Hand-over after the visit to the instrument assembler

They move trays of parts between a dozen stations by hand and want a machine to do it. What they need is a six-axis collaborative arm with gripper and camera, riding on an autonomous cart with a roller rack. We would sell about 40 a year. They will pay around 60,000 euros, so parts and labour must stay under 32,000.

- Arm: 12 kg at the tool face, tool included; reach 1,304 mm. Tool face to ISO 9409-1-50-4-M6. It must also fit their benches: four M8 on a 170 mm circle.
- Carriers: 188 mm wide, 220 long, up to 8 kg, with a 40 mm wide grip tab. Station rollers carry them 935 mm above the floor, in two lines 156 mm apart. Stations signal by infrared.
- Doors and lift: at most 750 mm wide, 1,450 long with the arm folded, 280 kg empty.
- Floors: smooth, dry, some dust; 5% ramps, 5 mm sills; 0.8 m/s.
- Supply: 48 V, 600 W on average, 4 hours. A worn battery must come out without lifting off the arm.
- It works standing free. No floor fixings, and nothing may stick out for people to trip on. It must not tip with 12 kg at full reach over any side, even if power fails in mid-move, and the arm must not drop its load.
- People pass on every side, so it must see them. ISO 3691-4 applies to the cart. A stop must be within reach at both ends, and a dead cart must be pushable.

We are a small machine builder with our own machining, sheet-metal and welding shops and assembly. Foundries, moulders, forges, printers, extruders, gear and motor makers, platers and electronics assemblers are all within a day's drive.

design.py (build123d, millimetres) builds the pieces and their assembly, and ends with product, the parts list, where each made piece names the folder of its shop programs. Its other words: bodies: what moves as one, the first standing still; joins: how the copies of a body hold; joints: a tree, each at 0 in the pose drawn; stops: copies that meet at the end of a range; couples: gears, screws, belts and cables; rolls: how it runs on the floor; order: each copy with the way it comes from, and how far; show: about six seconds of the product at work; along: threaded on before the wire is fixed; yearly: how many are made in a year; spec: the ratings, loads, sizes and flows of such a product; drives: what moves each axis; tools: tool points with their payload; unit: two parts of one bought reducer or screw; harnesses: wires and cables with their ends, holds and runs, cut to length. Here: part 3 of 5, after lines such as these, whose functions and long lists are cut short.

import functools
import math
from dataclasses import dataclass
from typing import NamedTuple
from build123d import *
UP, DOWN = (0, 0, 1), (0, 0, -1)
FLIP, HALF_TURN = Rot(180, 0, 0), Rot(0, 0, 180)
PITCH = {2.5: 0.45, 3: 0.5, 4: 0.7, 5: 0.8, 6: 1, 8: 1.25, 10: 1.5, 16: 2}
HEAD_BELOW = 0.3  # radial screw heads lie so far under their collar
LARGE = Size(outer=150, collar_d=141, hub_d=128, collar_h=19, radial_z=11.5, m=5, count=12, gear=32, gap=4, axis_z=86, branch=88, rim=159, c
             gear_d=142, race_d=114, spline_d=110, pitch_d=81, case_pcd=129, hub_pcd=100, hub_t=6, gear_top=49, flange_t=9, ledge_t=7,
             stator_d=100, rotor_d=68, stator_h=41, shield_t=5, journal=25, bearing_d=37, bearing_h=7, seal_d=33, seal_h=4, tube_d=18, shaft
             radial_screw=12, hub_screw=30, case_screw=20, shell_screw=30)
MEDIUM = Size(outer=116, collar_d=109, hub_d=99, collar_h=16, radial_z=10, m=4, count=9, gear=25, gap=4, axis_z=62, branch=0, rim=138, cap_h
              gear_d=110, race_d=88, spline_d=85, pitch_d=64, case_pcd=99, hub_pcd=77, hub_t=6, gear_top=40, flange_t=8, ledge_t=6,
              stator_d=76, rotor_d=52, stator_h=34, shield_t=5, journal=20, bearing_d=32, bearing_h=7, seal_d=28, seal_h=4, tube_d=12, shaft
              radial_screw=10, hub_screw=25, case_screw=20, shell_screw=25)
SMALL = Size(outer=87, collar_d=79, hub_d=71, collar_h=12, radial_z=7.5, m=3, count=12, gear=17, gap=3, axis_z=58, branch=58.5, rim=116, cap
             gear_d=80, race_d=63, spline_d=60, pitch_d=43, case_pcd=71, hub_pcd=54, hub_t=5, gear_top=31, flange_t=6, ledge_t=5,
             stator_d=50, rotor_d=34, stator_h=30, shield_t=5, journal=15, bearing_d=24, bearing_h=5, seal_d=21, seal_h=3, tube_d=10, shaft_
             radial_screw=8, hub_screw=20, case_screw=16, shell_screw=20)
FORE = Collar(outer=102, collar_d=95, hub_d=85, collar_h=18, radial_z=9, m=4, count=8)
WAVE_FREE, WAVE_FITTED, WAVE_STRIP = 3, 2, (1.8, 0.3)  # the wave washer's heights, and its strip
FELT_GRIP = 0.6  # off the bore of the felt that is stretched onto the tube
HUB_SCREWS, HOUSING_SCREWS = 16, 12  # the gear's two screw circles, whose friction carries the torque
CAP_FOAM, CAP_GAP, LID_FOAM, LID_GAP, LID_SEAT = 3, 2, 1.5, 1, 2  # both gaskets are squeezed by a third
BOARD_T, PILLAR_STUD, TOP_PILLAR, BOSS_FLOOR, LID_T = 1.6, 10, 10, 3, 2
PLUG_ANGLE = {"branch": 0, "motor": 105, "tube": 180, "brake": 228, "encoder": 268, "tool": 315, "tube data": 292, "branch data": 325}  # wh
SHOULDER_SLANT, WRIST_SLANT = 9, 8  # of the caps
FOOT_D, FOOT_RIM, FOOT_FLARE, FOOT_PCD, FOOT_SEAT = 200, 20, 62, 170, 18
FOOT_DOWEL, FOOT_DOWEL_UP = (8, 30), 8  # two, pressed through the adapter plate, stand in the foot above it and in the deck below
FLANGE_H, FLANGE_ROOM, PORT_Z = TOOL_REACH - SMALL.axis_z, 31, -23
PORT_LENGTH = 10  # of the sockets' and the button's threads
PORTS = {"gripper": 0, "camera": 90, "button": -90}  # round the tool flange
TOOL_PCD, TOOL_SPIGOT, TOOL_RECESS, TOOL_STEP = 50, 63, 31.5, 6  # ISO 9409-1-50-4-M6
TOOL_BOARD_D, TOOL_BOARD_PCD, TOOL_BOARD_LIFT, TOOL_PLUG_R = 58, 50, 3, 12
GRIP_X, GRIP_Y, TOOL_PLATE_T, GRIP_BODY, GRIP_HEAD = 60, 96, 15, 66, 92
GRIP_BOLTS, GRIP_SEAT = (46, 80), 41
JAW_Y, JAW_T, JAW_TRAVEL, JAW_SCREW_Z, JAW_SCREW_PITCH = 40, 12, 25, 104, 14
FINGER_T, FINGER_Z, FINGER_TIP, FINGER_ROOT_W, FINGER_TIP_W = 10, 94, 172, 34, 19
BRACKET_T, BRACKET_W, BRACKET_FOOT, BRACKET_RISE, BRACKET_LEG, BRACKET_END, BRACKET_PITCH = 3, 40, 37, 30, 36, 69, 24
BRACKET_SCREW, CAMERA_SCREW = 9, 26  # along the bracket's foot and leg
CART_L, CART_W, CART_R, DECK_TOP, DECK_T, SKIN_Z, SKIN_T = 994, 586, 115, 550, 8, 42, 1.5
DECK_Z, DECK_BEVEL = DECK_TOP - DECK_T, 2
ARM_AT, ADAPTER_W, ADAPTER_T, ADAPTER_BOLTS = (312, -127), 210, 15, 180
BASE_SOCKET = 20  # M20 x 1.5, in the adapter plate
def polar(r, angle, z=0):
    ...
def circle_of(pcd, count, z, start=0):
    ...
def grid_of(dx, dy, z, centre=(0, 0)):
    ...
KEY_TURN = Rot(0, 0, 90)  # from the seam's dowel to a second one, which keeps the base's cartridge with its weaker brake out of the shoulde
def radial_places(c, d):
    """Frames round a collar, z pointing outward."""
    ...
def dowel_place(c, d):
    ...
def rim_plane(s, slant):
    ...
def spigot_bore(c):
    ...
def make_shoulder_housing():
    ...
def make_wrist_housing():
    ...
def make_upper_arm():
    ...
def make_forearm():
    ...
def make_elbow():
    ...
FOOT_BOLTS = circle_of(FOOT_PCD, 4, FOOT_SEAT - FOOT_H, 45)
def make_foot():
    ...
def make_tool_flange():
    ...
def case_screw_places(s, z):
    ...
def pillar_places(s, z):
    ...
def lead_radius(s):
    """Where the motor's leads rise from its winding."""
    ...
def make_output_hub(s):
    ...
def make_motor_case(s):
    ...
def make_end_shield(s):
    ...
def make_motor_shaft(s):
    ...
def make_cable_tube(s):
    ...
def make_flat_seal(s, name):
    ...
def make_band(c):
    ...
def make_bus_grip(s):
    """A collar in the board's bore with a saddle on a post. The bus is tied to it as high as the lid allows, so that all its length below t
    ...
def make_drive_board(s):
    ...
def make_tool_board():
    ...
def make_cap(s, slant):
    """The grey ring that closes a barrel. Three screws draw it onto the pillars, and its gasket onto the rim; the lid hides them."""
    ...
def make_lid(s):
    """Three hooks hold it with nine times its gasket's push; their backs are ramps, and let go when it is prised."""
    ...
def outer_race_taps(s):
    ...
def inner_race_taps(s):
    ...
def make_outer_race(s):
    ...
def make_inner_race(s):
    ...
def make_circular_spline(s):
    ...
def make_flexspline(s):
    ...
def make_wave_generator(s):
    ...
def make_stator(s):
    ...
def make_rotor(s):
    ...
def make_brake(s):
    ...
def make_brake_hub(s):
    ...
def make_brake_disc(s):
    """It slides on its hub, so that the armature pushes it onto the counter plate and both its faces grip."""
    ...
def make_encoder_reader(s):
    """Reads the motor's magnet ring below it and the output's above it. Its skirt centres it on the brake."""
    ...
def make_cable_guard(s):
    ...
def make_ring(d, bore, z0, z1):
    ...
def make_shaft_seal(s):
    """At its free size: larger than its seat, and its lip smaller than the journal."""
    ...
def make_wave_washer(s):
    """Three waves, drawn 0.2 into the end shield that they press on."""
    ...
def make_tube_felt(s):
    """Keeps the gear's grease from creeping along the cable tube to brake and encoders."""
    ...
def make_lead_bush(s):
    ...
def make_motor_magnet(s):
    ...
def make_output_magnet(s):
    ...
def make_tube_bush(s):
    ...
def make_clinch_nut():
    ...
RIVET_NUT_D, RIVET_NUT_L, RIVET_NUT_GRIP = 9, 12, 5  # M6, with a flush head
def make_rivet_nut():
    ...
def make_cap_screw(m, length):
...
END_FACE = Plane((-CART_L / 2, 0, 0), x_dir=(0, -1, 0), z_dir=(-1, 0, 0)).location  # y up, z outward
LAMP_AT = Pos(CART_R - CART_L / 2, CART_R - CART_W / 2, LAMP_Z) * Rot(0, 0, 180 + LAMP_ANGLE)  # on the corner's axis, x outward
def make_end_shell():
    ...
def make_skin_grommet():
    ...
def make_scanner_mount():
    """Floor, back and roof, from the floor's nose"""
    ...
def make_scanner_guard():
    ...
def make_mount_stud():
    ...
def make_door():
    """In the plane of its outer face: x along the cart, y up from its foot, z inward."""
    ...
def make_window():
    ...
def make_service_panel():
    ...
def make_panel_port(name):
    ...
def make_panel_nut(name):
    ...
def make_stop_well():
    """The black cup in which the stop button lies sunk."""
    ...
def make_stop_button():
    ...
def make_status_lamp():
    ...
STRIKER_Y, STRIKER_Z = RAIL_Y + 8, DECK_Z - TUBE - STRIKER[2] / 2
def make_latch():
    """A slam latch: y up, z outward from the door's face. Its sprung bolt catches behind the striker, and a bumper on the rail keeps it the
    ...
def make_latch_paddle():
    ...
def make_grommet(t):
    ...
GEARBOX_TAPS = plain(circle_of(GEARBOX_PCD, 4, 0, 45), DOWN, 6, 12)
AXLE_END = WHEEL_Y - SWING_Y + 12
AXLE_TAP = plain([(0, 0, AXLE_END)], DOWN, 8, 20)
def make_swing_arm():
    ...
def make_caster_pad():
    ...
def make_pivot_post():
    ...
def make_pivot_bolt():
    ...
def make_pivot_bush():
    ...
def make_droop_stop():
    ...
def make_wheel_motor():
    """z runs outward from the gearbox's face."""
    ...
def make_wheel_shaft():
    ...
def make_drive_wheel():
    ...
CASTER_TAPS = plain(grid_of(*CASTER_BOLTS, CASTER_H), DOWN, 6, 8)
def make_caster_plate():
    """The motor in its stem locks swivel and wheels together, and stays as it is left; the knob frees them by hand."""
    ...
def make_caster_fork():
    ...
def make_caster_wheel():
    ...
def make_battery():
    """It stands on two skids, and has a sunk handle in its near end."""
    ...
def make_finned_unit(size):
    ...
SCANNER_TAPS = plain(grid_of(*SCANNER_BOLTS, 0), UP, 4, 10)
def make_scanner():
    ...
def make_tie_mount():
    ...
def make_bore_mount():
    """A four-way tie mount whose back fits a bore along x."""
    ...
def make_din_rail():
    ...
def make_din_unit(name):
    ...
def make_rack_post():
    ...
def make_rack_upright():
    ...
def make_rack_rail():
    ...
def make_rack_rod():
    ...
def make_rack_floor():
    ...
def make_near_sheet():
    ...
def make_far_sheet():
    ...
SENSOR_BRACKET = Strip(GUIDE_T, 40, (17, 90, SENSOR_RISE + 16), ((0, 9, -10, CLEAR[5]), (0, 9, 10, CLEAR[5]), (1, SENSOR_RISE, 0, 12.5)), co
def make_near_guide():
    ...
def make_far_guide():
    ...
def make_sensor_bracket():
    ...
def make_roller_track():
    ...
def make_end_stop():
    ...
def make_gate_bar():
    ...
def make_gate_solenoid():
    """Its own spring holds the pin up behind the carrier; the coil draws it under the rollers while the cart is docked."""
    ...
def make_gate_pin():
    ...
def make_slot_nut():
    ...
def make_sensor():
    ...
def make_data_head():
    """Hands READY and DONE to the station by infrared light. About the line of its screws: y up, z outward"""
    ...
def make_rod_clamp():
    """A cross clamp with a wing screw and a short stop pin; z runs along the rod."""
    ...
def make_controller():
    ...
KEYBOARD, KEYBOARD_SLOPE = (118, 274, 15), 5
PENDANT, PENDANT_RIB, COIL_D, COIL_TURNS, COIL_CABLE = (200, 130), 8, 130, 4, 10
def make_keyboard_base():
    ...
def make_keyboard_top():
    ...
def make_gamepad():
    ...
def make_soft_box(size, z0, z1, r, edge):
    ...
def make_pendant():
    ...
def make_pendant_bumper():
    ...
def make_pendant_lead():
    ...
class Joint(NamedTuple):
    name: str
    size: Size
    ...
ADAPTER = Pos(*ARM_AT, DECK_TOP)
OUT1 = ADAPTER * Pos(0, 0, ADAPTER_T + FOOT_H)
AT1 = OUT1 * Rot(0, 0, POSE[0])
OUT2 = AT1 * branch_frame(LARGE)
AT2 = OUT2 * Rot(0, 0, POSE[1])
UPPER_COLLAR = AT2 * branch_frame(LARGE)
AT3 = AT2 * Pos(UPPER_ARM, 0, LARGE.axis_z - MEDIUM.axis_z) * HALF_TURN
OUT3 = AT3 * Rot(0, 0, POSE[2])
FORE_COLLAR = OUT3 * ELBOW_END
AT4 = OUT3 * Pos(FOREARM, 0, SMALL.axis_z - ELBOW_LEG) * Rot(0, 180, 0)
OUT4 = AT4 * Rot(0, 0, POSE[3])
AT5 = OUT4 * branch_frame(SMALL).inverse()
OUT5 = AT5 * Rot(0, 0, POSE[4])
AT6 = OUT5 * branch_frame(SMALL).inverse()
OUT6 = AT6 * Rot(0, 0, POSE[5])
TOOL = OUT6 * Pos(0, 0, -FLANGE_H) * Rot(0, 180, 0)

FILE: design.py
JOINTS = J1, J2, J3, J4, J5, J6 = (
    Joint("base", LARGE, AT1, OUT1, "Shoulder housing-1", "Foot-1", "Shoulder cap-1", SHOULDER_SLANT, "turret", "cart"),
    Joint("shoulder", LARGE, AT2, OUT2, "Shoulder housing-2", "Shoulder housing-1", "Shoulder cap-2", SHOULDER_SLANT, "upper arm", "turret"),
    Joint("elbow", MEDIUM, AT3, OUT3, "Upper arm-1", "Elbow-1", "Elbow cap-1", 0, "upper arm", "forearm"),
    Joint("wrist 1", SMALL, AT4, OUT4, "Forearm-1", "Wrist housing-1", "Forearm cap-1", 0, "forearm", "inner wrist"),
    Joint("wrist 2", SMALL, AT5, OUT5, "Wrist housing-1", "Wrist housing-2", "Wrist cap-1", WRIST_SLANT, "inner wrist", "outer wrist"),
    Joint("wrist 3", SMALL, AT6, OUT6, "Wrist housing-2", "Tool flange-1", "Wrist cap-2", WRIST_SLANT, "outer wrist", "hand"),
)


def spots(frame, places, turn=Location()):
    return [frame * Pos(*at) * turn for at in places]


def in_housings(s, places=((0, 0, 0),), turn=Location()):
    return [at for j in JOINTS if j.size is s for at in spots(j.at, places, turn)]


def on_outputs(s, frames=(Location(),)):
    return [j.out * at for j in JOINTS if j.size is s for at in frames]


def bearing_places(s):
    return in_housings(s, [(0, 0, s.front_z), (0, 0, s.rear_z)])


def over_rims(s, height):
    return [j.at * rim_plane(s, j.slant).location * Pos(0, 0, height) for j in JOINTS if j.size is s]

def screw_ring(c, frame=Location()):
    return [frame * at for at in radial_places(c, c.collar_d - 2 * HEAD_BELOW)]


def seam_dowel(c, frame=Location()):
    return frame * dowel_place(c, c.collar_d - 2 * HEAD_BELOW) * Pos(0, 0, -c.dowel[1])


def facing(at, x, z):
    return Plane(at, x_dir=x, z_dir=z).location


PORT = {name: OUT6 * facing(polar(SMALL.outer / 2, angle, PORT_Z), UP, polar(1, angle)) for name, angle in PORTS.items()}
TOOL_BOARD = OUT6 * Pos(0, 0, TOOL_BOARD_LIFT - FLANGE_ROOM)
BORE_MOUNTS = [FORE_COLLAR * facing((spigot_bore(FORE) / 2, 0, FORE.radial_z), UP, (-1, 0, 0)), OUT6 * facing((-SMALL.throat / 2, 0, -11), UP, (1, 0, 0)),
               UPPER_COLLAR * facing((0, spigot_bore(LARGE) / 2, 9), UP, (0, -1, 0))]  # the bus is tied to them
FINGERS = [TOOL * end * facing((0, JAW_Y, FINGER_Z), UP, (0, 1, 0)) for end in ENDS]
BRACKET = TOOL * facing((GRIP_X / 2, 0, BRACKET_END), DOWN, (1, 0, 0))
CAMERA = BRACKET * CAMERA_BRACKET.on(2, CAMERA_SCREW, 0, BRACKET_T)
BRACKET_SCREWS = spots(BRACKET, grid_of(0, BRACKET_PITCH, BRACKET_T, (BRACKET_SCREW, 0))) + spots(CAMERA, grid_of(0, BRACKET_PITCH, -BRACKET_T), FLIP)

CART, SIDES = Location(), (-1, 1)
CORNERS = [(i, j) for i in SIDES for j in SIDES]
RAIL_ENDS = [facing((i * RAIL_L / 2, j * RAIL_Y, RAIL_Z), UP, (i, 0, 0)) for i, j in CORNERS]
CASTERS = spots(CART, grid_of(2 * CASTER_AT[0], 2 * CASTER_AT[1], 0))
CASTER_AXLES = [at * facing((-CASTER_TRAIL, side * CASTER_TWIN / 2, CASTER_D / 2), (1, 0, 0), (0, side, 0)) for at in CASTERS for side in SIDES]
AXLES = [facing((0, side * SWING_Y, WHEEL_D / 2), (1, 0, 0), (0, side, 0)) for side in SIDES]
PIVOT_Y = SWING_Y + SWING_T + 2.1
PIVOTS = [facing((-SWING_L, side * PIVOT_Y, PIVOT_Z), (1, 0, 0), (0, -side, 0)) for side in SIDES]
SWING_ARMS = [facing((0, y, WHEEL_D / 2), (1, 0, 0), (0, -1, 0)) for y in (-SWING_Y, SWING_Y + SWING_T)]
SHELF_SCREWS = [facing((i * POST_X, j * (SHELF_W / 2 - SHELF_T), SHELF_Z + SHELF_SCREW), (1, 0, 0), (0, -j, 0)) for i, j in CORNERS]
PACK = Pos(BATTERY_X, 0, SKIN_Z + TRAY_T)
STRAPS = [PACK * end * facing((0, -STRAP_END, 0), (0, 1, 0), UP) for end in ENDS]
UNITS = {**{name: (Pos(*at, SHELF_TOP), size) for name, (at, size) in SHELF_UNITS.items()},
         **{name: (Pos(x, DIN_AT[1], SHELF_TOP + DIN_H), DIN_UNITS[name[:-2]]) for name, x in DIN_X.items()}}  # place, size
SCANNERS = [end * SCAN_AT * Pos(SCAN_R, 0, 0) for end in ENDS]
LOBES = [end * LOBE_AT * Pos(0, 0, SKIN_Z - BASE_T) for end in ENDS]
GUARD_SEATS = [lobe * at * Pos(0, 0, GUARD_T) for lobe in LOBES for at in GUARD_SCREWS]
STUD_NUTS = [at for lobe in LOBES for z in (SCAN_Z - MOUNT_T - THIN_NUT - SKIN_Z + BASE_T, BASE_T, -THIN_NUT) for at in spots(lobe * Pos(0, 0, z), MOUNT_STUDS)]
PANEL = HALF_TURN * END_FACE * Pos(0, WINDOW_Z, -SKIN_T)
ON_PANEL = {name: PANEL * Pos(across, PANEL_ROW, 0) for name, (across, _) in PANEL_PORTS.items()}
STOPS = [end * END_FACE * Pos(-STOP_Y, STOP_Z, 0) for end in ENDS]
DOORS = [end * facing((0, -CART_W / 2, SKIN_Z), (-1, 0, 0), (0, 1, 0)) for end in ENDS]
LATCHES = [end * facing((x, -CART_W / 2, LATCH_Z), (1, 0, 0), (0, -1, 0)) for end in ENDS for x in (-LATCH_X, LATCH_X)]

RACK = Pos(*RACK_AT, RACK_Z)
RACK_RAILS = [*(RACK * facing((i * RACK_PITCH / 2, -RACK_RAIL / 2, RAIL_LEVELS[0]), UP, (0, 1, 0)) for i in SIDES),
              *(RACK * facing((-RACK_RAIL / 2, j * RACK_PITCH / 2, RAIL_LEVELS[1]), UP, (1, 0, 0)) for j in SIDES)]
RAIL_SCREWS = [*(RACK * facing((i * RACK_PITCH / 2, j * RACK_W / 2, RAIL_LEVELS[0]), UP, (0, j, 0)) for i, j in CORNERS),
               *(RACK * facing((i * RACK_W / 2, j * RACK_PITCH / 2, RAIL_LEVELS[1]), UP, (i, 0, 0)) for i, j in CORNERS)]
SHEETS = [RACK * facing((0, -RACK_W / 2 - PROFILE, 0), (1, 0, 0), (0, -1, 0)), RACK * facing((0, RACK_W / 2, 0), (-1, 0, 0), (0, 1, 0))]
SHEET_HOLES = [(side * RACK_PITCH / 2, z, SHEET_T) for side in SIDES for z in SHEET_SCREWS]
SHEET_NUTS = [RACK * facing((i * RACK_PITCH / 2, j * RACK_RAIL / 2, z), UP, (0, -j, 0)) for i, j in CORNERS for z in SHEET_SCREWS]
GUIDE_EDGE = GUIDE_Y + 2 * GUIDE_T + GUIDE_FOOT
GUIDE_LINE = GUIDE_EDGE - GUIDE_SCREW
END_STOPS = [RACK * facing((RACK_W / 2, side * END_STOP_Y, RAIL_LEVELS[0]), (0, 1, 0), (1, 0, 0)) for side in SIDES]
DATA_HEAD_AT = RACK * facing((-RACK_W / 2, DATA_HEAD_Y, RAIL_LEVELS[0]), (0, -1, 0), (-1, 0, 0))
POST_MOUNTS = [facing((-POST_X, j * (RAIL_Y - TUBE / 2), SHELF_Z - 55), (1, 0, 0), (0, -j, 0)) if i < 0 else facing((POST_X + TUBE / 2, j * RAIL_Y, SHELF_Z + 20), UP, (1, 0, 0))
               for i, j in CORNERS]  # for the castors' leads
RACK_MOUNTS = [RACK * facing(*place) for place in RACK_TIES.values()]
SLOT_SCREWS = [*(RACK * Pos(i * RACK_PITCH / 2, y, RACK_H + GUIDE_T) for i in SIDES for y in (-GUIDE_LINE, -TRACK_Y, GATE_AT[1], TRACK_Y, GUIDE_LINE)),
               *(at for plate in (*END_STOPS, DATA_HEAD_AT) for at in spots(plate, grid_of(END_STOP_PITCH, 0, GUIDE_T), Rot(0, 0, 90)))]
GATE = RACK * Pos(*GATE_AT, RACK_H)
SENSOR_BRACKETS = [RACK * facing((x, -GUIDE_LINE - 9, RACK_H + GUIDE_T), (0, 1, 0), UP) for x in SENSOR_X]
SENSOR_SCREWS = [at * Pos(9, y, GUIDE_T) for at in SENSOR_BRACKETS for y in (-10, 10)]
SENSORS = [at * SENSOR_BRACKET.on(1, SENSOR_RISE, 0, GUIDE_T) * Rot(0, 0, 30) for at in SENSOR_BRACKETS]
KEYBOARD_AT, PENDANT_AT = Pos(112, -156, DECK_TOP) * Rot(0, 0, 4), Pos(12, 92, DECK_TOP) * Rot(0, 0, -30)
GAMEPAD_AT, POWER_BANK_AT = Pos(-316, -157, DECK_TOP), Pos(-72, -107, DECK_TOP)
COIL_H = COIL_CABLE * (0.1 + 0.9 * COIL_TURNS)


def placed_unit(name):
    at, size = UNITS[name]
    return at * (make_din_unit(name[:-2]) if name in DIN_X else make_finned_unit(size))


def copies(piece, places):
    return [at * piece for at in places]


if __name__ == "__main__":
    assembly = Compound(children=[
        Pos(0, 0, SKIN_Z - BASE_T) * make_base_plate(),  # Base plate-1
        *copies(make_ballast_plate(), [Pos(*BALLAST_AT, SKIN_Z + k * BASE_T) for k in range(BALLAST_COUNT)]),  # Ballast plate
        *copies(make_cap_screw(8, 55), spots(CART, grid_of(*BALLAST_BOLTS, SKIN_Z + BALLAST_COUNT * BASE_T, BALLAST_AT))),  # Ballast screw
        *copies(make_frame_post(), [facing((i * POST_X, j * RAIL_Y, SKIN_Z + POST_L / 2), UP, (j, 0, 0)) for i, j in CORNERS]),  # Frame post
        *copies(make_frame_rail(), [Pos(0, side * RAIL_Y, RAIL_Z) for side in SIDES]),  # Frame rail
        *copies(make_arm_beam(), [facing((x, 0, RAIL_Z), (0, 1, 0), UP) for x in BEAM_X]),  # Arm beam
        *copies(make_crush_sleeve(), spots(ADAPTER, grid_of(ADAPTER_BOLTS, ADAPTER_BOLTS, -DECK_T - TUBE_WALL - CRUSH_L))),  # Crush sleeve
        *copies(make_cross_tube(), [facing((x, 0, RAIL_Z), (0, 1, 0), UP) for x in CROSS_X]),  # Cross tube
        *copies(make_tube_plug(), RAIL_ENDS),  # Tube plug
        *copies(make_striker(), [end * Pos(x, -STRIKER_Y, STRIKER_Z) for end in ENDS for x in (-LATCH_X, LATCH_X)]),  # Striker
        facing((CASTER_AT[0] - BRIDGE_TOP / 2 - BRIDGE_T, 0, SKIN_Z), UP, (-1, 0, 0)) * make_caster_bridge(),  # Caster bridge-1
        *copies(make_pivot_post(), [Pos(-SWING_L, side * (PIVOT_Y + PIVOT_POST[1] / 2), SKIN_Z) for side in SIDES]),  # Pivot post
        *copies(make_caster_plate(), CASTERS),  # Caster plate
        *copies(make_caster_fork(), CASTERS),  # Caster fork
        *copies(make_caster_wheel(), CASTER_AXLES),  # Caster wheel
        *copies(make_cap_screw(6, 12), [at for caster in CASTERS[2:] for at in spots(caster, grid_of(*CASTER_BOLTS, CASTER_H + BRIDGE_T))]),  # Caster screw
        *copies(make_cap_screw(6, 16), [at for caster in CASTERS[:2] for at in spots(caster, grid_of(*CASTER_BOLTS, CASTER_H + CASTER_PAD[2]))]),  # Pad screw
        *copies(make_swing_arm(), SWING_ARMS),  # Swing arm
        *copies(make_caster_pad(), [at * Pos(0, 0, CASTER_H) for at in CASTERS[:2]]),  # Caster pad
        *copies(make_pivot_bush(), PIVOTS),  # Pivot bush
        *copies(make_pivot_bolt(), PIVOTS),  # Pivot bolt
        *copies(make_wheel_motor(), AXLES),  # Wheel motor
        *copies(make_wheel_shaft(), AXLES),  # Wheel shaft
        *copies(make_cap_screw(6, 35), [at for axle in AXLES for at in spots(axle, circle_of(GEARBOX_PCD, 4, SWING_T, 45))]),  # Gearbox screw
        *copies(make_drive_wheel(), AXLES),  # Drive wheel
        *copies(make_ring(35, 8.4, 0, 3), [at * Pos(0, 0, AXLE_END + 1) for at in AXLES]),  # Axle washer
        *copies(make_cap_screw(8, 20), [at * Pos(0, 0, AXLE_END + 4) for at in AXLES]),  # Axle screw
        *copies(make_droop_stop(), spots(CART, grid_of(2 * DROOP_X, 2 * SWING_Y + SWING_T, SKIN_Z + DROOP_STOP[2] / 2, (-SWING_L, 0)))),  # Droop stop
        PACK * Pos(-TRAY_FLOOR / 2, 0, -TRAY_T) * BATTERY_TRAY.on(1, 0, 0).inverse() * make_battery_tray(),  # Battery tray-1
        PACK * make_battery(),  # Battery-1
        *copies(make_battery_strap(), STRAPS),  # Battery strap
        *copies(make_strap_pad(), [at * BATTERY_STRAP.on(2, STRAP_LIP / 2, 0) for at in STRAPS]),  # Strap pad
        *copies(make_cap_screw(6, 16), [at * Pos(along, across, STRAP_T) for at in STRAPS for _, along, across, _ in BATTERY_STRAP.holes]),  # Strap screw
        Pos(0, 0, SHELF_Z) * make_shelf(),  # Shelf-1
        *copies(make_rivet_nut(), [at * Pos(0, 0, -SHELF_T - SHELF_SHIM) for at in SHELF_SCREWS]),  # Post rivet nut
        *copies(make_ring(12, 6.4, 0, SHELF_SHIM), [at * Pos(0, 0, -SHELF_T - SHELF_SHIM) for at in SHELF_SCREWS]),  # Shelf washer
        *copies(make_button_screw(6, 16), SHELF_SCREWS),  # Shelf screw
        *copies(make_grommet(SHELF_T), [Pos(*at, SHELF_TOP) for at in SHELF_HOLES]),  # Shelf grommet
        *copies(make_clinch_nut(), spots(Pos(0, 0, SHELF_Z), SHELF_NUTS, FLIP)),  # Shelf nut
        *copies(make_button_screw(4, 8), spots(Pos(0, 0, SHELF_TOP + 2), SHELF_NUTS[:-2]) + spots(Pos(0, 0, SHELF_TOP + 1), SHELF_NUTS[-2:])),  # Unit screw
        placed_unit("Wheel driver-1"),  # Wheel driver-1
        placed_unit("Computer-1"),  # Computer-1
        placed_unit("Brake chopper-1"),  # Brake chopper-1
        *copies(make_scanner(), SCANNERS),  # Scanner
        *copies(make_scanner_mount(), [at * Pos(MOUNT_W / 2, 0, -MOUNT_T) * HALF_TURN for at in SCANNERS]),  # Scanner mount
        *copies(make_mount_stud(), [at for scanner in SCANNERS for at in spots(scanner * Pos(0, 0, -MOUNT_STUD - 0.5), MOUNT_STUDS, FLIP)]),  # Mount screw
        *copies(make_nut(8, 13, THIN_NUT), STUD_NUTS),  # Mount nut
        *copies(make_scanner_guard(), LOBES),  # Scanner guard
        *copies(make_button_screw(6, 12), GUARD_SEATS),  # Guard screw
        *copies(make_skin_grommet(), [end * SCAN_AT * Pos(0, 0, SCAN_LEAD_Z) for end in ENDS]),  # Skin grommet
        *copies(make_button_screw(4, 12), [at * Pos(*hole.at) * Pos(0, 0, -MOUNT_T) * FLIP for at in SCANNERS for hole in SCANNER_TAPS]),  # Scanner screw
        *copies(make_tie_mount(), [Pos(x, y, SHELF_TOP) * Rot(0, 0, heading) for places in TIE_MOUNTS.values() for x, y, heading in places]),  # Tie mount
        Pos(*BEAM_TIE) * FLIP * make_tie_mount(),  # Beam tie mount-1
        *copies(make_tie_mount(), POST_MOUNTS),  # Post tie mount
        Pos(*DIN_AT, SHELF_TOP) * make_din_rail(),  # DIN rail-1
        placed_unit("Breaker-1"),  # Breaker-1
        placed_unit("Contactor-1"),  # Contactor-1
        placed_unit("Contactor-2"),  # Contactor-2
        placed_unit("Converter-1"),  # Converter-1
        placed_unit("Safety relay-1"),  # Safety relay-1
        *copies(make_end_shell(), ENDS),  # End shell
        *copies(make_clinch_nut(), spots(CART, both_ends(SHELL_SCREWS, DECK_Z - SKIN_T), FLIP)),  # Skin nut
        *copies(make_cap_screw(5, 10), spots(CART, both_ends(SHELL_FEET, SKIN_Z + SKIN_T))),  # Skin foot screw
        *copies(make_sunk_screw(4, 12), spots(CART, both_ends(SHELL_SCREWS, DECK_TOP))),  # Skin top screw
        END_FACE * Pos(0, WINDOW_Z, -SKIN_T - WINDOW_T) * make_window(),  # Window-1
        PANEL * Pos(0, 0, -PANEL_T) * make_service_panel(),  # Service panel-1
        ON_PANEL["Charge socket"] * make_panel_port("Charge socket"),  # Charge socket-1
        ON_PANEL["Key switch"] * make_panel_port("Key switch"),  # Key switch-1
        ON_PANEL["Reset button"] * make_panel_port("Reset button"),  # Reset button-1
        ON_PANEL["Release switch"] * make_panel_port("Release switch"),  # Release switch-1
        ON_PANEL["Charge socket"] * make_panel_nut("Charge socket"),  # Charge nut-1
        *copies(make_panel_nut("Key switch"), (ON_PANEL["Key switch"], ON_PANEL["Reset button"], ON_PANEL["Release switch"])),  # Panel nut
        *copies(make_stop_well(), STOPS),  # Stop well
        *copies(make_stop_button(), [at * Pos(0, 0, -STOP_WELL) for at in STOPS]),  # Stop button
        *copies(make_ring(30, 22, -9, -3), [at * Pos(0, 0, -STOP_WELL) for at in STOPS]),  # Stop nut
        *copies(make_status_lamp(), [end * LAMP_AT for end in ENDS]),  # Status lamp
        *copies(make_door(), DOORS),  # Door
        *copies(make_button_screw(5, 10), spots(CART, grid_of(2 * DOOR_PIN_X, 2 * DOOR_PIN_Y, SKIN_Z))),  # Door stud
        *copies(make_ring(BUMPER[0], 0, -BUMPER[1], 0), [at * Pos(0, RAIL_Z - LATCH_Z - 8, RAIL_Y + (TUBE - CART_W) / 2) * FLIP for at in LATCHES]),  # Door bumper
        *copies(make_latch(), LATCHES),  # Latch
        *copies(make_latch_paddle(), LATCHES),  # Latch paddle
        Pos(0, 0, DECK_Z) * make_deck(),  # Deck-1
        *copies(make_rivet_nut(), spots(Pos(0, 0, -DECK_T), DECK_SCREWS)),  # Rail rivet nut
        *copies(make_sunk_screw(6, 20), spots(CART, DECK_SCREWS)),  # Deck screw
        Pos(*CABLE_HOLE, DECK_TOP) * make_grommet(DECK_T),  # Deck grommet-1
        ADAPTER * make_adapter_plate(),  # Adapter plate-1
        *copies(make_cap_screw(10, 80), spots(ADAPTER, grid_of(ADAPTER_BOLTS, ADAPTER_BOLTS, ADAPTER_T + 2))),  # Adapter bolt
        *copies(make_ring(20, 10.5, 0, 2), spots(ADAPTER, grid_of(ADAPTER_BOLTS, ADAPTER_BOLTS, ADAPTER_T))),  # Adapter washer
        *copies(make_nut(10, 16, 8.4), spots(ADAPTER, grid_of(ADAPTER_BOLTS, ADAPTER_BOLTS, -DECK_T - TUBE_WALL - CRUSH_L), FLIP)),  # Adapter nut
        ADAPTER * FLIP * make_port(BASE_SOCKET, 28, 20, 12),  # Base socket-1
        *copies(make_dowel(*FOOT_DOWEL), spots(ADAPTER, circle_of(FOOT_PCD, 2, ADAPTER_T + FOOT_DOWEL_UP - FOOT_DOWEL[1]))),  # Foot dowel

        RACK * Pos(0, 0, -FLOOR_T) * make_rack_floor(),  # Rack floor-1
        *copies(make_button_screw(5, 10), spots(RACK, grid_of(*FLOOR_BOLTS, 0))),  # Floor screw
        *copies(make_rack_post(), spots(RACK, grid_of(RACK_PITCH, RACK_PITCH, 0))),  # Rack post
        *copies(make_sunk_screw(5, 16), spots(RACK, grid_of(RACK_PITCH, RACK_PITCH, -FLOOR_T), FLIP)),  # Post screw
        *copies(make_rack_rail(), RACK_RAILS),  # Rack rail
        RACK * facing((-RACK_PITCH / 2, -RACK_W / 2, ROD_Z), (1, 0, 0), (0, 1, 0)) * make_rack_rod(),  # Rack rod-1
        *copies(make_rod_clamp(), [RACK * facing((-RACK_PITCH / 2, y, ROD_Z), (1, 0, 0), (0, -1, 0)) for y in CLAMP_Y]),  # Rod clamp
        *copies(make_button_screw(5, 30), RAIL_SCREWS),  # Rail screw
        *copies(make_rack_upright(), spots(RACK, grid_of(RACK_PITCH, 0, 0, (0, -RACK_PITCH / 2 - PROFILE)))),  # Rack upright
        SHEETS[0] * make_near_sheet(),  # Near sheet-1
        SHEETS[1] * make_far_sheet(),  # Far sheet-1
        SHEETS[1] * Pos(RACK_PITCH / 2, ROD_Z, SHEET_T) * make_button_screw(5, 12),  # Rod screw-1
        *copies(make_button_screw(5, 50), spots(SHEETS[0], SHEET_HOLES)),  # Near sheet screw
        *copies(make_button_screw(5, 30), spots(SHEETS[1], SHEET_HOLES)),  # Far sheet screw
        *copies(make_nut(5, 8, 4.7), SHEET_NUTS),  # Sheet nut
        RACK * make_controller(),  # Controller-1
        *copies(make_button_screw(4, 12), spots(RACK, grid_of(*CONTROLLER_BOLTS, 2))),  # Controller screw
        RACK * facing((sum(GUIDES["near"]) / 2, -GUIDE_EDGE, RACK_H), (0, 1, 0), UP) * make_near_guide(),  # Near guide-1
        RACK * facing((sum(GUIDES["far"]) / 2, GUIDE_EDGE, RACK_H), (0, -1, 0), UP) * make_far_guide(),  # Far guide-1
        *copies(make_tie_mount(), RACK_MOUNTS),  # Rack tie mount
        DATA_HEAD_AT * make_data_head(),  # Data head-1
        *copies(make_roller_track(), spots(RACK, grid_of(0, 2 * TRACK_Y, RACK_H))),  # Roller track
        *copies(make_end_stop(), END_STOPS),  # End stop
        RACK * Pos(0, GATE_AT[1], RACK_H) * make_gate_bar(),  # Gate bar-1
        GATE * make_gate_solenoid(),  # Gate solenoid-1
        GATE * make_gate_pin(),  # Gate pin-1
        GATE * Pos(0, 0, GUIDE_T) * make_nut(GATE_THREAD, 22, 5),  # Gate nut-1
        *copies(make_slot_nut(), [at * Pos(0, 0, -GUIDE_T - 1.8) for at in SLOT_SCREWS]),  # Slot nut
        *copies(make_button_screw(5, 8), SLOT_SCREWS),  # Track screw
        *copies(make_sensor_bracket(), SENSOR_BRACKETS),  # Sensor bracket
        *copies(make_button_screw(5, 12), SENSOR_SCREWS),  # Sensor bracket screw
        *copies(make_nut(5, 8, 4.7), [at * Pos(0, 0, -2 * GUIDE_T) * FLIP for at in SENSOR_SCREWS]),  # Sensor bracket nut
        *copies(make_sensor(), SENSORS),  # Sensor
        *copies(make_nut(12, 17, 4), [at * Pos(0, 0, -GUIDE_T) * FLIP for at in SENSORS]),  # Sensor nut

        OUT1 * make_foot(),  # Foot-1
        *copies(make_cap_screw(8, 30), spots(OUT1, FOOT_BOLTS)),  # Foot screw
        *copies(make_shoulder_housing(), (AT1, AT2)),  # Shoulder housing
        AT3 * make_upper_arm(),  # Upper arm-1
        *copies(make_sunk_screw(LARGE.m, 16), screw_ring(LARGE, UPPER_COLLAR)),  # Upper arm screw
        seam_dowel(LARGE, UPPER_COLLAR) * make_dowel(*LARGE.dowel),  # Upper arm dowel-1
        UPPER_COLLAR * make_band(LARGE),  # Upper arm band-1
        OUT3 * make_elbow(),  # Elbow-1
        AT4 * make_forearm(),  # Forearm-1
        *copies(make_sunk_screw(FORE.m, 12), screw_ring(FORE, FORE_COLLAR)),  # Forearm screw
        seam_dowel(FORE, FORE_COLLAR) * make_dowel(*FORE.dowel),  # Forearm dowel-1
        FORE_COLLAR * make_band(FORE),  # Forearm band-1

        *copies(make_wrist_housing(), (AT5, AT6)),  # Wrist housing
        *copies(make_cap(LARGE, SHOULDER_SLANT), (AT1, AT2)),  # Shoulder cap
        AT3 * make_cap(MEDIUM, 0),  # Elbow cap-1
        AT4 * make_cap(SMALL, 0),  # Forearm cap-1
        *copies(make_cap(SMALL, WRIST_SLANT), (AT5, AT6)),  # Wrist cap

        *copies(make_flat_seal(LARGE, "Seam ring"), on_outputs(LARGE)),  # Seam ring 32
        *copies(make_output_hub(LARGE), on_outputs(LARGE)),  # Output hub 32
        *copies(make_sunk_screw(LARGE.m, LARGE.radial_screw), on_outputs(LARGE, screw_ring(LARGE))),  # Radial screw 32
        *copies(make_dowel(*LARGE.dowel), on_outputs(LARGE, [seam_dowel(LARGE)])),  # Seam dowel 32
        seam_dowel(LARGE, OUT1 * KEY_TURN) * make_dowel(*LARGE.dowel),  # Key dowel-1
        *copies(make_cap_screw(LARGE.m, LARGE.hub_screw), on_outputs(LARGE, spots(CART, circle_of(LARGE.hub_pcd, HUB_SCREWS, 0), FLIP))),  # Hub screw 32
        *copies(make_cable_tube(LARGE), on_outputs(LARGE)),  # Cable tube 32
        *copies(make_tube_felt(LARGE), on_outputs(LARGE)),  # Tube felt 32
        *copies(make_cable_guard(LARGE), on_outputs(LARGE, (Pos(0, 0, -LARGE.neck_h) * FLIP, Pos(0, 0, LARGE.tube_top)))),  # Cable guard 32
        *copies(make_circular_spline(LARGE), on_outputs(LARGE)),  # Circular spline 32
        *copies(make_inner_race(LARGE), on_outputs(LARGE)),  # Inner race 32
        *copies(make_outer_race(LARGE), in_housings(LARGE)),  # Outer race 32
        *copies(make_flexspline(LARGE), in_housings(LARGE)),  # Flexspline 32
        *copies(make_wave_generator(LARGE), in_housings(LARGE)),  # Wave generator 32
        *copies(make_motor_case(LARGE), in_housings(LARGE)),  # Motor case 32
        *copies(make_sunk_screw(LARGE.m, LARGE.case_screw), in_housings(LARGE, case_screw_places(LARGE, LARGE.ledge_z))),  # Case screw 32
        *copies(make_cap_screw(LARGE.m, LARGE.shell_screw), in_housings(LARGE, circle_of(LARGE.case_pcd, HOUSING_SCREWS, LARGE.ledge_top))),  # Housing screw 32
        *copies(make_shaft_seal(LARGE), in_housings(LARGE)),  # Shaft seal 32
        *copies(make_stator(LARGE), in_housings(LARGE)),  # Stator 32
        *copies(make_rotor(LARGE), in_housings(LARGE)),  # Rotor 32
        *copies(make_motor_shaft(LARGE), in_housings(LARGE)),  # Motor shaft 32
        *copies(make_ring(LARGE.journal + 3, LARGE.journal, 0, LARGE.bearing_h), bearing_places(LARGE)),  # Bearing inner ring 32
        *copies(make_ring(LARGE.bearing_d, LARGE.journal + 3.1, 0, LARGE.bearing_h), bearing_places(LARGE)),  # Bearing outer ring 32
        *copies(make_wave_washer(LARGE), in_housings(LARGE, [(0, 0, LARGE.rear_z + LARGE.bearing_h)])),  # Wave washer 32
        *copies(make_end_shield(LARGE), in_housings(LARGE)),  # End shield 32
        *copies(make_lead_bush(LARGE), in_housings(LARGE, [polar(lead_radius(LARGE), PLUG_ANGLE["motor"], LARGE.case_top)])),  # Lead grommet 32
        *copies(make_pillar(LARGE.board_z - LARGE.brake_z, PILLAR_STUD), in_housings(LARGE, pillar_places(LARGE, LARGE.brake_z))),  # Pillar 32
        AT1 * make_brake(LARGE),  # Light brake 32-1
        AT1 * make_brake_hub(LARGE),  # Light brake hub 32-1
        AT1 * make_brake_disc(LARGE),  # Light brake disc 32-1
        AT2 * make_brake(LARGE),  # Brake 32-1
        AT2 * make_brake_hub(LARGE),  # Brake hub 32-1
        AT2 * make_brake_disc(LARGE),  # Brake disc 32-1
        *copies(make_motor_magnet(LARGE), in_housings(LARGE)),  # Motor encoder ring 32
        *copies(make_encoder_reader(LARGE), in_housings(LARGE)),  # Encoder reader 32
        *copies(make_cap_screw(2.5, LARGE.brake_h + 14), in_housings(LARGE, circle_of(LARGE.brake_pcd, 3, LARGE.reader_top, 45))),  # Brake screw 32
        *copies(make_tube_bush(LARGE), in_housings(LARGE)),  # Tube bush 32
        *copies(make_output_magnet(LARGE), on_outputs(LARGE)),  # Output encoder ring 32
        *copies(make_drive_board(LARGE), in_housings(LARGE, [(0, 0, LARGE.board_z)])),  # Drive board 32
        *copies(make_bus_grip(LARGE), in_housings(LARGE, [(0, 0, LARGE.board_z)])),  # Bus grip 32
        *copies(make_pillar(TOP_PILLAR, 6), in_housings(LARGE, pillar_places(LARGE, LARGE.board_z + BOARD_T))),  # Top pillar 32
        *copies(make_cap_screw(3, 8), in_housings(LARGE, pillar_places(LARGE, LARGE.boss_z + BOSS_FLOOR))),  # Cap screw 32
        *copies(make_flat_seal(LARGE, "Cap gasket"), over_rims(LARGE, 0)),  # Cap gasket 32
        *copies(make_flat_seal(LARGE, "Lid gasket"), over_rims(LARGE, LARGE.cap_h - LID_T - LID_GAP)),  # Lid gasket 32
        *copies(make_lid(LARGE), over_rims(LARGE, LARGE.cap_h - LID_T)),  # Lid 32

        *copies(make_flat_seal(MEDIUM, "Seam ring"), on_outputs(MEDIUM)),  # Seam ring 25
        *copies(make_output_hub(MEDIUM), on_outputs(MEDIUM)),  # Output hub 25
        *copies(make_sunk_screw(MEDIUM.m, MEDIUM.radial_screw), on_outputs(MEDIUM, screw_ring(MEDIUM))),  # Radial screw 25
        *copies(make_dowel(*MEDIUM.dowel), on_outputs(MEDIUM, [seam_dowel(MEDIUM)])),  # Seam dowel 25
        *copies(make_cap_screw(MEDIUM.m, MEDIUM.hub_screw), on_outputs(MEDIUM, spots(CART, circle_of(MEDIUM.hub_pcd, HUB_SCREWS, 0), FLIP))),  # Hub screw 25
        *copies(make_cable_tube(MEDIUM), on_outputs(MEDIUM)),  # Cable tube 25
        *copies(make_tube_felt(MEDIUM), on_outputs(MEDIUM)),  # Tube felt 25
        *copies(make_cable_guard(MEDIUM), on_outputs(MEDIUM, (Pos(0, 0, -MEDIUM.neck_h) * FLIP, Pos(0, 0, MEDIUM.tube_top)))),  # Cable guard 25
        *copies(make_circular_spline(MEDIUM), on_outputs(MEDIUM)),  # Circular spline 25
        *copies(make_inner_race(MEDIUM), on_outputs(MEDIUM)),  # Inner race 25
        *copies(make_outer_race(MEDIUM), in_housings(MEDIUM)),  # Outer race 25
        *copies(make_flexspline(MEDIUM), in_housings(MEDIUM)),  # Flexspline 25
        *copies(make_wave_generator(MEDIUM), in_housings(MEDIUM)),  # Wave generator 25
        *copies(make_motor_case(MEDIUM), in_housings(MEDIUM)),  # Motor case 25
        *copies(make_sunk_screw(MEDIUM.m, MEDIUM.case_screw), in_housings(MEDIUM, case_screw_places(MEDIUM, MEDIUM.ledge_z))),  # Case screw 25
        *copies(make_cap_screw(MEDIUM.m, MEDIUM.shell_screw), in_housings(MEDIUM, circle_of(MEDIUM.case_pcd, HOUSING_SCREWS, MEDIUM.ledge_top))),  # Housing screw 25
        *copies(make_shaft_seal(MEDIUM), in_housings(MEDIUM)),  # Shaft seal 25
        *copies(make_stator(MEDIUM), in_housings(MEDIUM)),  # Stator 25
        *copies(make_rotor(MEDIUM), in_housings(MEDIUM)),  # Rotor 25
        *copies(make_motor_shaft(MEDIUM), in_housings(MEDIUM)),  # Motor shaft 25
        *copies(make_ring(MEDIUM.journal + 3, MEDIUM.journal, 0, MEDIUM.bearing_h), bearing_places(MEDIUM)),  # Bearing inner ring 25
        *copies(make_ring(MEDIUM.bearing_d, MEDIUM.journal + 3.1, 0, MEDIUM.bearing_h), bearing_places(MEDIUM)),  # Bearing outer ring 25
        *copies(make_wave_washer(MEDIUM), in_housings(MEDIUM, [(0, 0, MEDIUM.rear_z + MEDIUM.bearing_h)])),  # Wave washer 25
        *copies(make_end_shield(MEDIUM), in_housings(MEDIUM)),  # End shield 25
        *copies(make_lead_bush(MEDIUM), in_housings(MEDIUM, [polar(lead_radius(MEDIUM), PLUG_ANGLE["motor"], MEDIUM.case_top)])),  # Lead grommet 25
        *copies(make_pillar(MEDIUM.board_z - MEDIUM.brake_z, PILLAR_STUD), in_housings(MEDIUM, pillar_places(MEDIUM, MEDIUM.brake_z))),  # Pillar 25
        *copies(make_brake(MEDIUM), in_housings(MEDIUM)),  # Brake 25
        *copies(make_brake_hub(MEDIUM), in_housings(MEDIUM)),  # Brake hub 25
        *copies(make_brake_disc(MEDIUM), in_housings(MEDIUM)),  # Brake disc 25
        *copies(make_motor_magnet(MEDIUM), in_housings(MEDIUM)),  # Motor encoder ring 25
        *copies(make_encoder_reader(MEDIUM), in_housings(MEDIUM)),  # Encoder reader 25
        *copies(make_cap_screw(2.5, MEDIUM.brake_h + 14), in_housings(MEDIUM, circle_of(MEDIUM.brake_pcd, 3, MEDIUM.reader_top, 45))),  # Brake screw 25
        *copies(make_tube_bush(MEDIUM), in_housings(MEDIUM)),  # Tube bush 25
        *copies(make_output_magnet(MEDIUM), on_outputs(MEDIUM)),  # Output encoder ring 25
        *copies(make_drive_board(MEDIUM), in_housings(MEDIUM, [(0, 0, MEDIUM.board_z)])),  # Drive board 25
        *copies(make_bus_grip(MEDIUM), in_housings(MEDIUM, [(0, 0, MEDIUM.board_z)])),  # Bus grip 25
        *copies(make_pillar(TOP_PILLAR, 6), in_housings(MEDIUM, pillar_places(MEDIUM, MEDIUM.board_z + BOARD_T))),  # Top pillar 25
        *copies(make_cap_screw(3, 8), in_housings(MEDIUM, pillar_places(MEDIUM, MEDIUM.boss_z + BOSS_FLOOR))),  # Cap screw 25
        *copies(make_flat_seal(MEDIUM, "Cap gasket"), over_rims(MEDIUM, 0)),  # Cap gasket 25
        *copies(make_flat_seal(MEDIUM, "Lid gasket"), over_rims(MEDIUM, MEDIUM.cap_h - LID_T - LID_GAP)),  # Lid gasket 25
        *copies(make_lid(MEDIUM), over_rims(MEDIUM, MEDIUM.cap_h - LID_T)),  # Lid 25

        *copies(make_flat_seal(SMALL, "Seam ring"), on_outputs(SMALL)),  # Seam ring 17
        *copies(make_output_hub(SMALL), on_outputs(SMALL)),  # Output hub 17
        *copies(make_sunk_screw(SMALL.m, SMALL.radial_screw), on_outputs(SMALL, screw_ring(SMALL))),  # Radial screw 17
        *copies(make_dowel(*SMALL.dowel), on_outputs(SMALL, [seam_dowel(SMALL)])),  # Seam dowel 17
        *copies(make_cap_screw(SMALL.m, SMALL.hub_screw), on_outputs(SMALL, spots(CART, circle_of(SMALL.hub_pcd, HUB_SCREWS, 0), FLIP))),  # Hub screw 17
        *copies(make_cable_tube(SMALL), on_outputs(SMALL)),  # Cable tube 17
        *copies(make_tube_felt(SMALL), on_outputs(SMALL)),  # Tube felt 17
        *copies(make_cable_guard(SMALL), on_outputs(SMALL, (Pos(0, 0, -SMALL.neck_h) * FLIP, Pos(0, 0, SMALL.tube_top)))),  # Cable guard 17
        *copies(make_circular_spline(SMALL), on_outputs(SMALL)),  # Circular spline 17
        *copies(make_inner_race(SMALL), on_outputs(SMALL)),  # Inner race 17
        *copies(make_outer_race(SMALL), in_housings(SMALL)),  # Outer race 17
        *copies(make_flexspline(SMALL), in_housings(SMALL)),  # Flexspline 17
        *copies(make_wave_generator(SMALL), in_housings(SMALL)),  # Wave generator 17
        *copies(make_motor_case(SMALL), in_housings(SMALL)),  # Motor case 17
        *copies(make_sunk_screw(SMALL.m, SMALL.case_screw), in_housings(SMALL, case_screw_places(SMALL, SMALL.ledge_z))),  # Case screw 17
        *copies(make_cap_screw(SMALL.m, SMALL.shell_screw), in_housings(SMALL, circle_of(SMALL.case_pcd, HOUSING_SCREWS, SMALL.ledge_top))),  # Housing screw 17
        *copies(make_shaft_seal(SMALL), in_housings(SMALL)),  # Shaft seal 17
        *copies(make_stator(SMALL), in_housings(SMALL)),  # Stator 17
        *copies(make_rotor(SMALL), in_housings(SMALL)),  # Rotor 17
        *copies(make_motor_shaft(SMALL), in_housings(SMALL)),  # Motor shaft 17
        *copies(make_ring(SMALL.journal + 3, SMALL.journal, 0, SMALL.bearing_h), bearing_places(SMALL)),  # Bearing inner ring 17
        *copies(make_ring(SMALL.bearing_d, SMALL.journal + 3.1, 0, SMALL.bearing_h), bearing_places(SMALL)),  # Bearing outer ring 17
        *copies(make_wave_washer(SMALL), in_housings(SMALL, [(0, 0, SMALL.rear_z + SMALL.bearing_h)])),  # Wave washer 17
        *copies(make_end_shield(SMALL), in_housings(SMALL)),  # End shield 17
        *copies(make_lead_bush(SMALL), in_housings(SMALL, [polar(lead_radius(SMALL), PLUG_ANGLE["motor"], SMALL.case_top)])),  # Lead grommet 17
        *copies(make_pillar(SMALL.board_z - SMALL.brake_z, PILLAR_STUD), in_housings(SMALL, pillar_places(SMALL, SMALL.brake_z))),  # Pillar 17
        *copies(make_brake(SMALL), in_housings(SMALL)),  # Brake 17
        *copies(make_brake_hub(SMALL), in_housings(SMALL)),  # Brake hub 17
        *copies(make_brake_disc(SMALL), in_housings(SMALL)),  # Brake disc 17
        *copies(make_motor_magnet(SMALL), in_housings(SMALL)),  # Motor encoder ring 17
        *copies(make_encoder_reader(SMALL), in_housings(SMALL)),  # Encoder reader 17
        *copies(make_cap_screw(2.5, SMALL.brake_h + 14), in_housings(SMALL, circle_of(SMALL.brake_pcd, 3, SMALL.reader_top, 45))),  # Brake screw 17
        *copies(make_tube_bush(SMALL), in_housings(SMALL)),  # Tube bush 17
        *copies(make_output_magnet(SMALL), on_outputs(SMALL)),  # Output encoder ring 17
        *copies(make_drive_board(SMALL), in_housings(SMALL, [(0, 0, SMALL.board_z)])),  # Drive board 17
        *copies(make_bus_grip(SMALL), in_housings(SMALL, [(0, 0, SMALL.board_z)])),  # Bus grip 17
        *copies(make_pillar(TOP_PILLAR, 6), in_housings(SMALL, pillar_places(SMALL, SMALL.board_z + BOARD_T))),  # Top pillar 17
        *copies(make_cap_screw(3, 8), in_housings(SMALL, pillar_places(SMALL, SMALL.boss_z + BOSS_FLOOR))),  # Cap screw 17
        *copies(make_flat_seal(SMALL, "Cap gasket"), over_rims(SMALL, 0)),  # Cap gasket 17
        *copies(make_flat_seal(SMALL, "Lid gasket"), over_rims(SMALL, SMALL.cap_h - LID_T - LID_GAP)),  # Lid gasket 17
        *copies(make_lid(SMALL), over_rims(SMALL, SMALL.cap_h - LID_T)),  # Lid 17

        OUT6 * make_tool_flange(),  # Tool flange-1
        *copies(make_bore_mount(), BORE_MOUNTS),  # Bore tie mount
        TOOL_BOARD * make_tool_board(),  # Tool board-1
        *copies(make_ring(6, 3.2, 0, TOOL_BOARD_LIFT), spots(OUT6, circle_of(TOOL_BOARD_PCD, 2, -FLANGE_ROOM, 90))),  # Tool board spacer
        *copies(make_cap_screw(3, 10), spots(TOOL_BOARD, circle_of(TOOL_BOARD_PCD, 2, BOARD_T, 90))),  # Tool board screw
        *copies(make_port(8, 11, 6, PORT_LENGTH), (PORT["gripper"], PORT["camera"])),  # Tool socket
        PORT["button"] * make_port(12, 15, 2.5, PORT_LENGTH),  # Teach button-1
        TOOL * Pos(TOOL_PCD / 2, 0, -7) * make_ring(6, 0, 0, 20),  # Tool dowel-1
        TOOL * make_tool_plate(),  # Tool plate-1
        *copies(make_cap_screw(6, 16), spots(TOOL, TOOL_BOLTS)),  # Tool screw
        TOOL * make_gripper_body(),  # Gripper body-1
        TOOL * make_gripper_head(),  # Gripper head-1
        TOOL * make_gripper_pinion(),  # Gripper pinion-1
        *copies(make_gripper_jaw(), [TOOL * end for end in ENDS]),  # Gripper jaw
        *copies(make_cap_screw(4, 35), spots(TOOL, grid_of(*GRIP_BOLTS, GRIP_SEAT))),  # Gripper screw
        *copies(make_finger(), FINGERS),  # Finger
        *copies(make_cap_screw(4, 12), [at for finger in FINGERS for at in spots(finger, FINGER_BOLTS)]),  # Finger screw
        BRACKET * make_camera_bracket(),  # Camera bracket-1
        CAMERA * make_camera(),  # Camera-1
        *copies(make_button_screw(4, 10), BRACKET_SCREWS),  # Camera screw

        KEYBOARD_AT * make_keyboard_base(),  # Keyboard base-1
        KEYBOARD_AT * Pos(0, 0, KEYBOARD[2]) * Rot(0, KEYBOARD_SLOPE, 0) * make_keyboard_top(),  # Keyboard top-1
        GAMEPAD_AT * make_gamepad(),  # Gamepad-1
        POWER_BANK_AT * make_soft_box((34, 108), 0, 20, 5, 2),  # Power bank-1
        PENDANT_AT * make_pendant_lead(),  # Pendant lead-1
        PENDANT_AT * Pos(0, 0, COIL_H) * make_pendant(),  # Pendant-1
        PENDANT_AT * Pos(0, 0, COIL_H) * make_pendant_bumper(),  # Pendant bumper-1
    ])


# ---- The pieces
WHITE, GREY, BRIGHT, BLACK_ANODISED, CHASSIS = "#f1f1ee paint", "#8b8a86 paint", "aluminium", "black anodised", "#3b3a42 paint"
STAINLESS = "stainless steel"
CAST, BAR, SHEET_ALU, STEEL = "aluminium A356", "aluminium 6061-T6", "aluminium 5052-H32", "mild steel S235"


def made(material, finish, *names):
    return {name: {"folder": name.lower().replace(" ", "_"), "material": material, "finish": finish} for name in names}


def bought(name, finish, grams, material="steel", **more):
    return {"bought": name, "finish": finish, "material": material, "grams": grams, **more}


def standard(name, *uses, **more):
    return {use: {"bought": name, **more} for use in uses}


def taps(holes):
    return [{"male": False, "d": h.d, "pitch": PITCH[h.d], "from": h.at, "to": [a + h.depth * b for a, b in zip(h.at, h.along)]} for h in holes]


def thread(male, d, pitch, z0, z1):
    return {"male": male, "d": d, "pitch": pitch, "from": [0, 0, z0], "to": [0, 0, z1]}


class Rating(NamedTuple):
    rated: float  # N m at the joint: the gear's limit for average torque
    peak: float
    speed: float
    watts: float
    motor_torque: float
    brake_torque: float
    bearing: int
    gear_grams: float
    stator_grams: float
    rotor_grams: float
    brake_grams: float


RATIO = 101
RATINGS = {32: Rating(281, 433, 120, 750, 3.9, 3.8, 6805, 2970, 950, 465, 520), 25: Rating(140, 204, 150, 470, 1.85, 2.4, 6804, 1330, 435, 265, 290),
           17: Rating(51, 70, 224, 250, 0.68, 0.8, 6802, 520, 170, 120, 90)}


def hard_dowel(c):
    d, length = c.dowel
    return bought(f"hardened dowel {d} m6 x {length}", "steel", round(0.006 * d * d * length, 1))


def joint_pieces(s):
    n, r = s.gear, RATINGS[s.gear]
    gear = f"strain wave reducer, hat type, size {n}, 100:1, with crossed roller bearing"
    motor = f"frameless servo motor {s.stator_d} x {s.stator_h}, 48 V {r.watts} W, {r.motor_torque} N m"
    brake = f"spring-applied hollow brake {s.brake_d} x {s.brake_h}, 48 V 5 W, {r.brake_torque} N m"
    pillar = s.board_z - s.brake_z
    return {
        **made("steel C45", "blackened steel", f"Output hub {n}"), **made("alloy steel 42CrMo4", "steel", f"Motor shaft {n}"),
        **made(BAR, BRIGHT, f"Motor case {n}", f"End shield {n}"), **made("stainless steel 304", "stainless steel", f"Cable tube {n}"),
        **made("felt", "#6b6a68 felt", f"Seam ring {n}"), **made("foam", "#8b8a86 foam", f"Cap gasket {n}", f"Lid gasket {n}"),
        **made("PA12", WHITE, f"Lid {n}"), **made("PA12", "black plastic", f"Bus grip {n}"), **made("FR4", "green", f"Drive board {n}"),
        f"Circular spline {n}": bought(gear, "steel", round(0.15 * r.gear_grams)),
        f"Inner race {n}": bought(gear, "steel", round(0.28 * r.gear_grams), threads=taps(inner_race_taps(s))),
        f"Outer race {n}": bought(gear, "steel", round(0.36 * r.gear_grams), threads=taps(outer_race_taps(s))),
        f"Flexspline {n}": bought(gear, "steel", round(0.07 * r.gear_grams)),
        f"Wave generator {n}": bought(gear, "steel", round(0.14 * r.gear_grams)),
        f"Stator {n}": bought(motor, "copper", r.stator_grams), f"Rotor {n}": bought(motor, "blackened steel", r.rotor_grams),
        f"Brake {n}": bought(brake, "blackened steel", round(0.9 * r.brake_grams)),
        f"Brake disc {n}": bought(brake, "steel", round(0.07 * r.brake_grams)), f"Brake hub {n}": bought(brake, "steel", round(n / 3)),
        f"Encoder reader {n}": bought(f"dual magnetic encoder reader with a {s.brake_d} pilot and battery-free turn counter, 3.3 V, SSI", "#1d5c36 plastic", round(s.brake_d ** 2 / 150), "PBT-GF30"),
        f"Motor encoder ring {n}": bought(f"incremental magnet ring, bore {s.motor_ring_bore:g}", "blackened steel", round(0.55 * s.stub_d)),
        f"Output encoder ring {n}": bought(f"absolute magnet ring, bore {s.output_ring_bore:g}", "blackened steel", round(0.8 * s.stub_d)),
        f"Tube bush {n}": bought(f"plain bush {s.tube_d} x {s.tube_d + 2} x 3", "bronze", round(0.07 * s.tube_d, 1), "sintered bronze"),
        f"Tube felt {n}": bought(f"felt sealing washer {s.tube_d - FELT_GRIP:g} x {s.stub_d + 4} x 1.2", "#6b6a68 felt", 0.1, "felt"),
        f"Lead grommet {n}": bought(f"silicone sleeve grommet for a {s.lead_hole} hole", "black rubber", 0.1, "silicone"),
        f"Shaft seal {n}": bought(f"lip seal {s.journal} x {s.seal_d} x {s.seal_h}", "black rubber", 2, "rubber NBR"),
        f"Cable guard {n}": bought(f"bell-mouthed nylon end bush for {s.tube_d} x 1 tube", "white plastic", 0.2, "PA6"),
        f"Seam dowel {n}": hard_dowel(s),
        f"Wave washer {n}": bought(f"wave spring washer for a {s.bearing_d} bore, {WAVE_FREE} high when free", "steel", round(0.012 * s.bearing_d, 1), "spring steel", flexible=True),
        f"Pillar {n}": bought(f"hexagon pillar M3 x {pillar:g}, male and female", "zinc steel", 4, threads=[thread(True, 3, 0.5, 0, -PILLAR_STUD), thread(False, 3, 0.5, pillar, pillar - 7)]),
        f"Top pillar {n}": bought(f"hexagon pillar M3 x {TOP_PILLAR}, male and female", "zinc steel", 1.6, threads=[thread(True, 3, 0.5, 0, -6), thread(False, 3, 0.5, TOP_PILLAR, TOP_PILLAR - 7)]),
        **standard(f"BEARING {r.bearing}", f"Bearing inner ring {n}", f"Bearing outer ring {n}"),
        **standard(f"ISO10642 M{s.m}x{s.radial_screw}", f"Radial screw {n}"), **standard(f"ISO10642 M{s.m}x{s.case_screw}", f"Case screw {n}"),
        **standard(f"ISO4762 M{s.m}x{s.hub_screw}", f"Hub screw {n}"), **standard(f"ISO4762 M{s.m}x{s.shell_screw}", f"Housing screw {n}"),
        **standard(f"ISO4762 M2.5x{s.brake_h + 14}", f"Brake screw {n}"), **standard("ISO4762 M3x8", f"Cap screw {n}"),
    }


CASTER_UNIT = "twin-wheel swivel castor 75, polyurethane, 150 kg, with electric total lock 24 V, and a swivel sensor that passes its locked signal only with the fork lengthwise"
LIGHT_BRAKE = f"spring-applied hollow brake {LARGE.brake_d} x {LARGE.brake_h}, 48 V 5 W, 2 N m"
WHEEL_UNIT = "servo motor 48 V 400 W with planetary gearbox 20:1, and a brake with latching hand release"
GRIPPER_UNIT, LATCH_UNIT = "rack and pinion parallel gripper, servo motor 24 V 20 W with brake, 140 N, stroke 50, RS-485", "snap-in paddle slam latch 102 x 126"
GATE_UNIT = "solenoid bolt 24 V 8 W, sprung out, pin 10, stroke 12"
PIECES = {
    **made(STEEL, CHASSIS, "Base plate", "Frame post", "Frame rail", "Arm beam", "Crush sleeve", "Cross tube", "Striker", "Caster bridge", "Droop stop", "Scanner mount", "Scanner guard", "Ballast plate"),
    **made("galvanised steel DX51D", "zinc steel", "Shelf"), **made("steel DC01", CHASSIS, "Battery tray", "Battery strap", "Service panel"), **made("steel DC01", WHITE, "End shell", "Door"),
    **made("structural steel S355", CHASSIS, "Pivot post", "Swing arm", "Caster pad"),
    **made(BAR, BRIGHT, "Deck", "Adapter plate", "Rack floor", "Tool flange"), **made(BAR, BLACK_ANODISED, "Tool plate", "Finger"),
    **made("acrylic", "#26262a plastic", "Window"), **made("PA12", "black plastic", "Stop well"),
    **made("aluminium 6063-T6", BRIGHT, "Rack post", "Rack rail", "Rack upright"), **made("stainless steel 304", "stainless steel", "Near sheet", "Far sheet", "Rack rod", "End stop", "Gate bar"),
    **made(SHEET_ALU, BRIGHT, "Near guide", "Far guide", "Sensor bracket"), **made(SHEET_ALU, BLACK_ANODISED, "Camera bracket"),
    **made(CAST, BRIGHT, "Foot"), **made(CAST, WHITE, "Shoulder housing", "Upper arm", "Elbow", "Forearm", "Wrist housing"),
    **made("rubber EPDM", "#77766f rubber", "Upper arm band", "Forearm band"), **made("PA12", GREY, "Shoulder cap", "Elbow cap", "Forearm cap", "Wrist cap"),
    **joint_pieces(LARGE), **joint_pieces(MEDIUM), **joint_pieces(SMALL), **made("FR4", "green", "Tool board"),
    "Light brake 32": bought(LIGHT_BRAKE, "blackened steel", 468), "Light brake disc 32": bought(LIGHT_BRAKE, "steel", 36), "Light brake hub 32": bought(LIGHT_BRAKE, "steel", 11),
    "Caster plate": bought(CASTER_UNIT, "zinc steel", 480, threads=taps(CASTER_TAPS)), "Caster fork": bought(CASTER_UNIT, "zinc steel", 520),
    "Caster wheel": bought(CASTER_UNIT, "#55565a plastic", 90, "PA6"),
    "Wheel motor": bought(WHEEL_UNIT, "black paint", 5200, threads=taps(GEARBOX_TAPS)), "Wheel shaft": bought(WHEEL_UNIT, "steel", 450, threads=taps(AXLE_TAP)),
    "Drive wheel": bought("drive wheel 200 x 50, polyurethane on cast iron, keyed bore 22", "#55565a plastic", 4200, "cast iron"),
    "Axle washer": bought("shaft end washer 8.4 x 35 x 3", "zinc steel", 21), "Pivot bush": bought("flanged bush 20 x 25 x 27", "bronze", 38, "sintered bronze"),
    "Pivot bolt": bought("shoulder screw 20 x M16", "blackened steel", 170, threads=[thread(True, PIVOT_M, 2, 0, -22)]),
    "Battery": bought("LiFePO4 battery 48 V 50 Ah, 15 cells, with protection, thermistor, 30 A fuse, key input and CAN", "#2b4d86 plastic", 24000, "ABS V0"),
    "Door bumper": bought("self-adhesive soft foam pad 16 x 7", "black rubber", 0.2, "foam"),
    "Strap pad": bought("self-adhesive foam tape 25 x 3", "black rubber", 4, "foam"), "Tube plug": bought("ribbed plug for tube 40 x 40 x 3", "black plastic", 8, "HDPE"),
    **dict.fromkeys(("Post rivet nut", "Rail rivet nut"), bought("knurled blind rivet nut M6, flush head", "zinc steel", 3, threads=[thread(False, 6, 1, -RIVET_NUT_GRIP, -RIVET_NUT_L)])),
    "Wheel driver": bought("two-axis servo driver 48 V 2 x 15 A (twice that at peak), CAN, soft start, two-channel STO, safe speed outputs, "
                           "and brake and lock outputs with a supply and a release input of their own", "black paint", 700, "aluminium"),
    "Computer": bought("navigation computer 24 V 35 W with inertial sensor and radio", BRIGHT, 1500, "aluminium"),
    "Scanner": bought("safety laser scanner 24 V 4 W, 270 degrees, switched fields", "#2c2c30 plastic", 670, "aluminium", threads=taps(SCANNER_TAPS)),
    "Brake chopper": bought("brake chopper with its resistor for a 48 V bus, 30 A at peak", BRIGHT, 450, "aluminium"), "DIN rail": bought("top hat rail 35 x 7.5", "zinc steel", 110),
    "Breaker": bought("two-pole DC breaker and isolator 30 A, twin terminals, rail clip", "#d9d9d4 plastic", 300, "PA6 V0"),
    "Contactor": bought("two-pole safety contactor 48 V 40 A, coil 24 V, mirror contact, twin terminals, rail clip", "#55565a plastic", 550, "PA6 V0"),
    "Converter": bought("fused DC converter 48 V to 24 V 150 W, rail clip", "#55565a plastic", 400, "PA6 V0"),
    "Safety relay": bought("configurable safety relay 24 V, PL e, with monitored reset, feedback loops and delayed outputs, rail clip", "#e2b714 plastic", 450, "PA6 V0"),
    "Controller": bought("arm controller 48 V DC with soft start, fused 25 A arm output (twice that at peak), logic supply of its own, rescue output and two-channel stop inputs", "black paint", 7000),
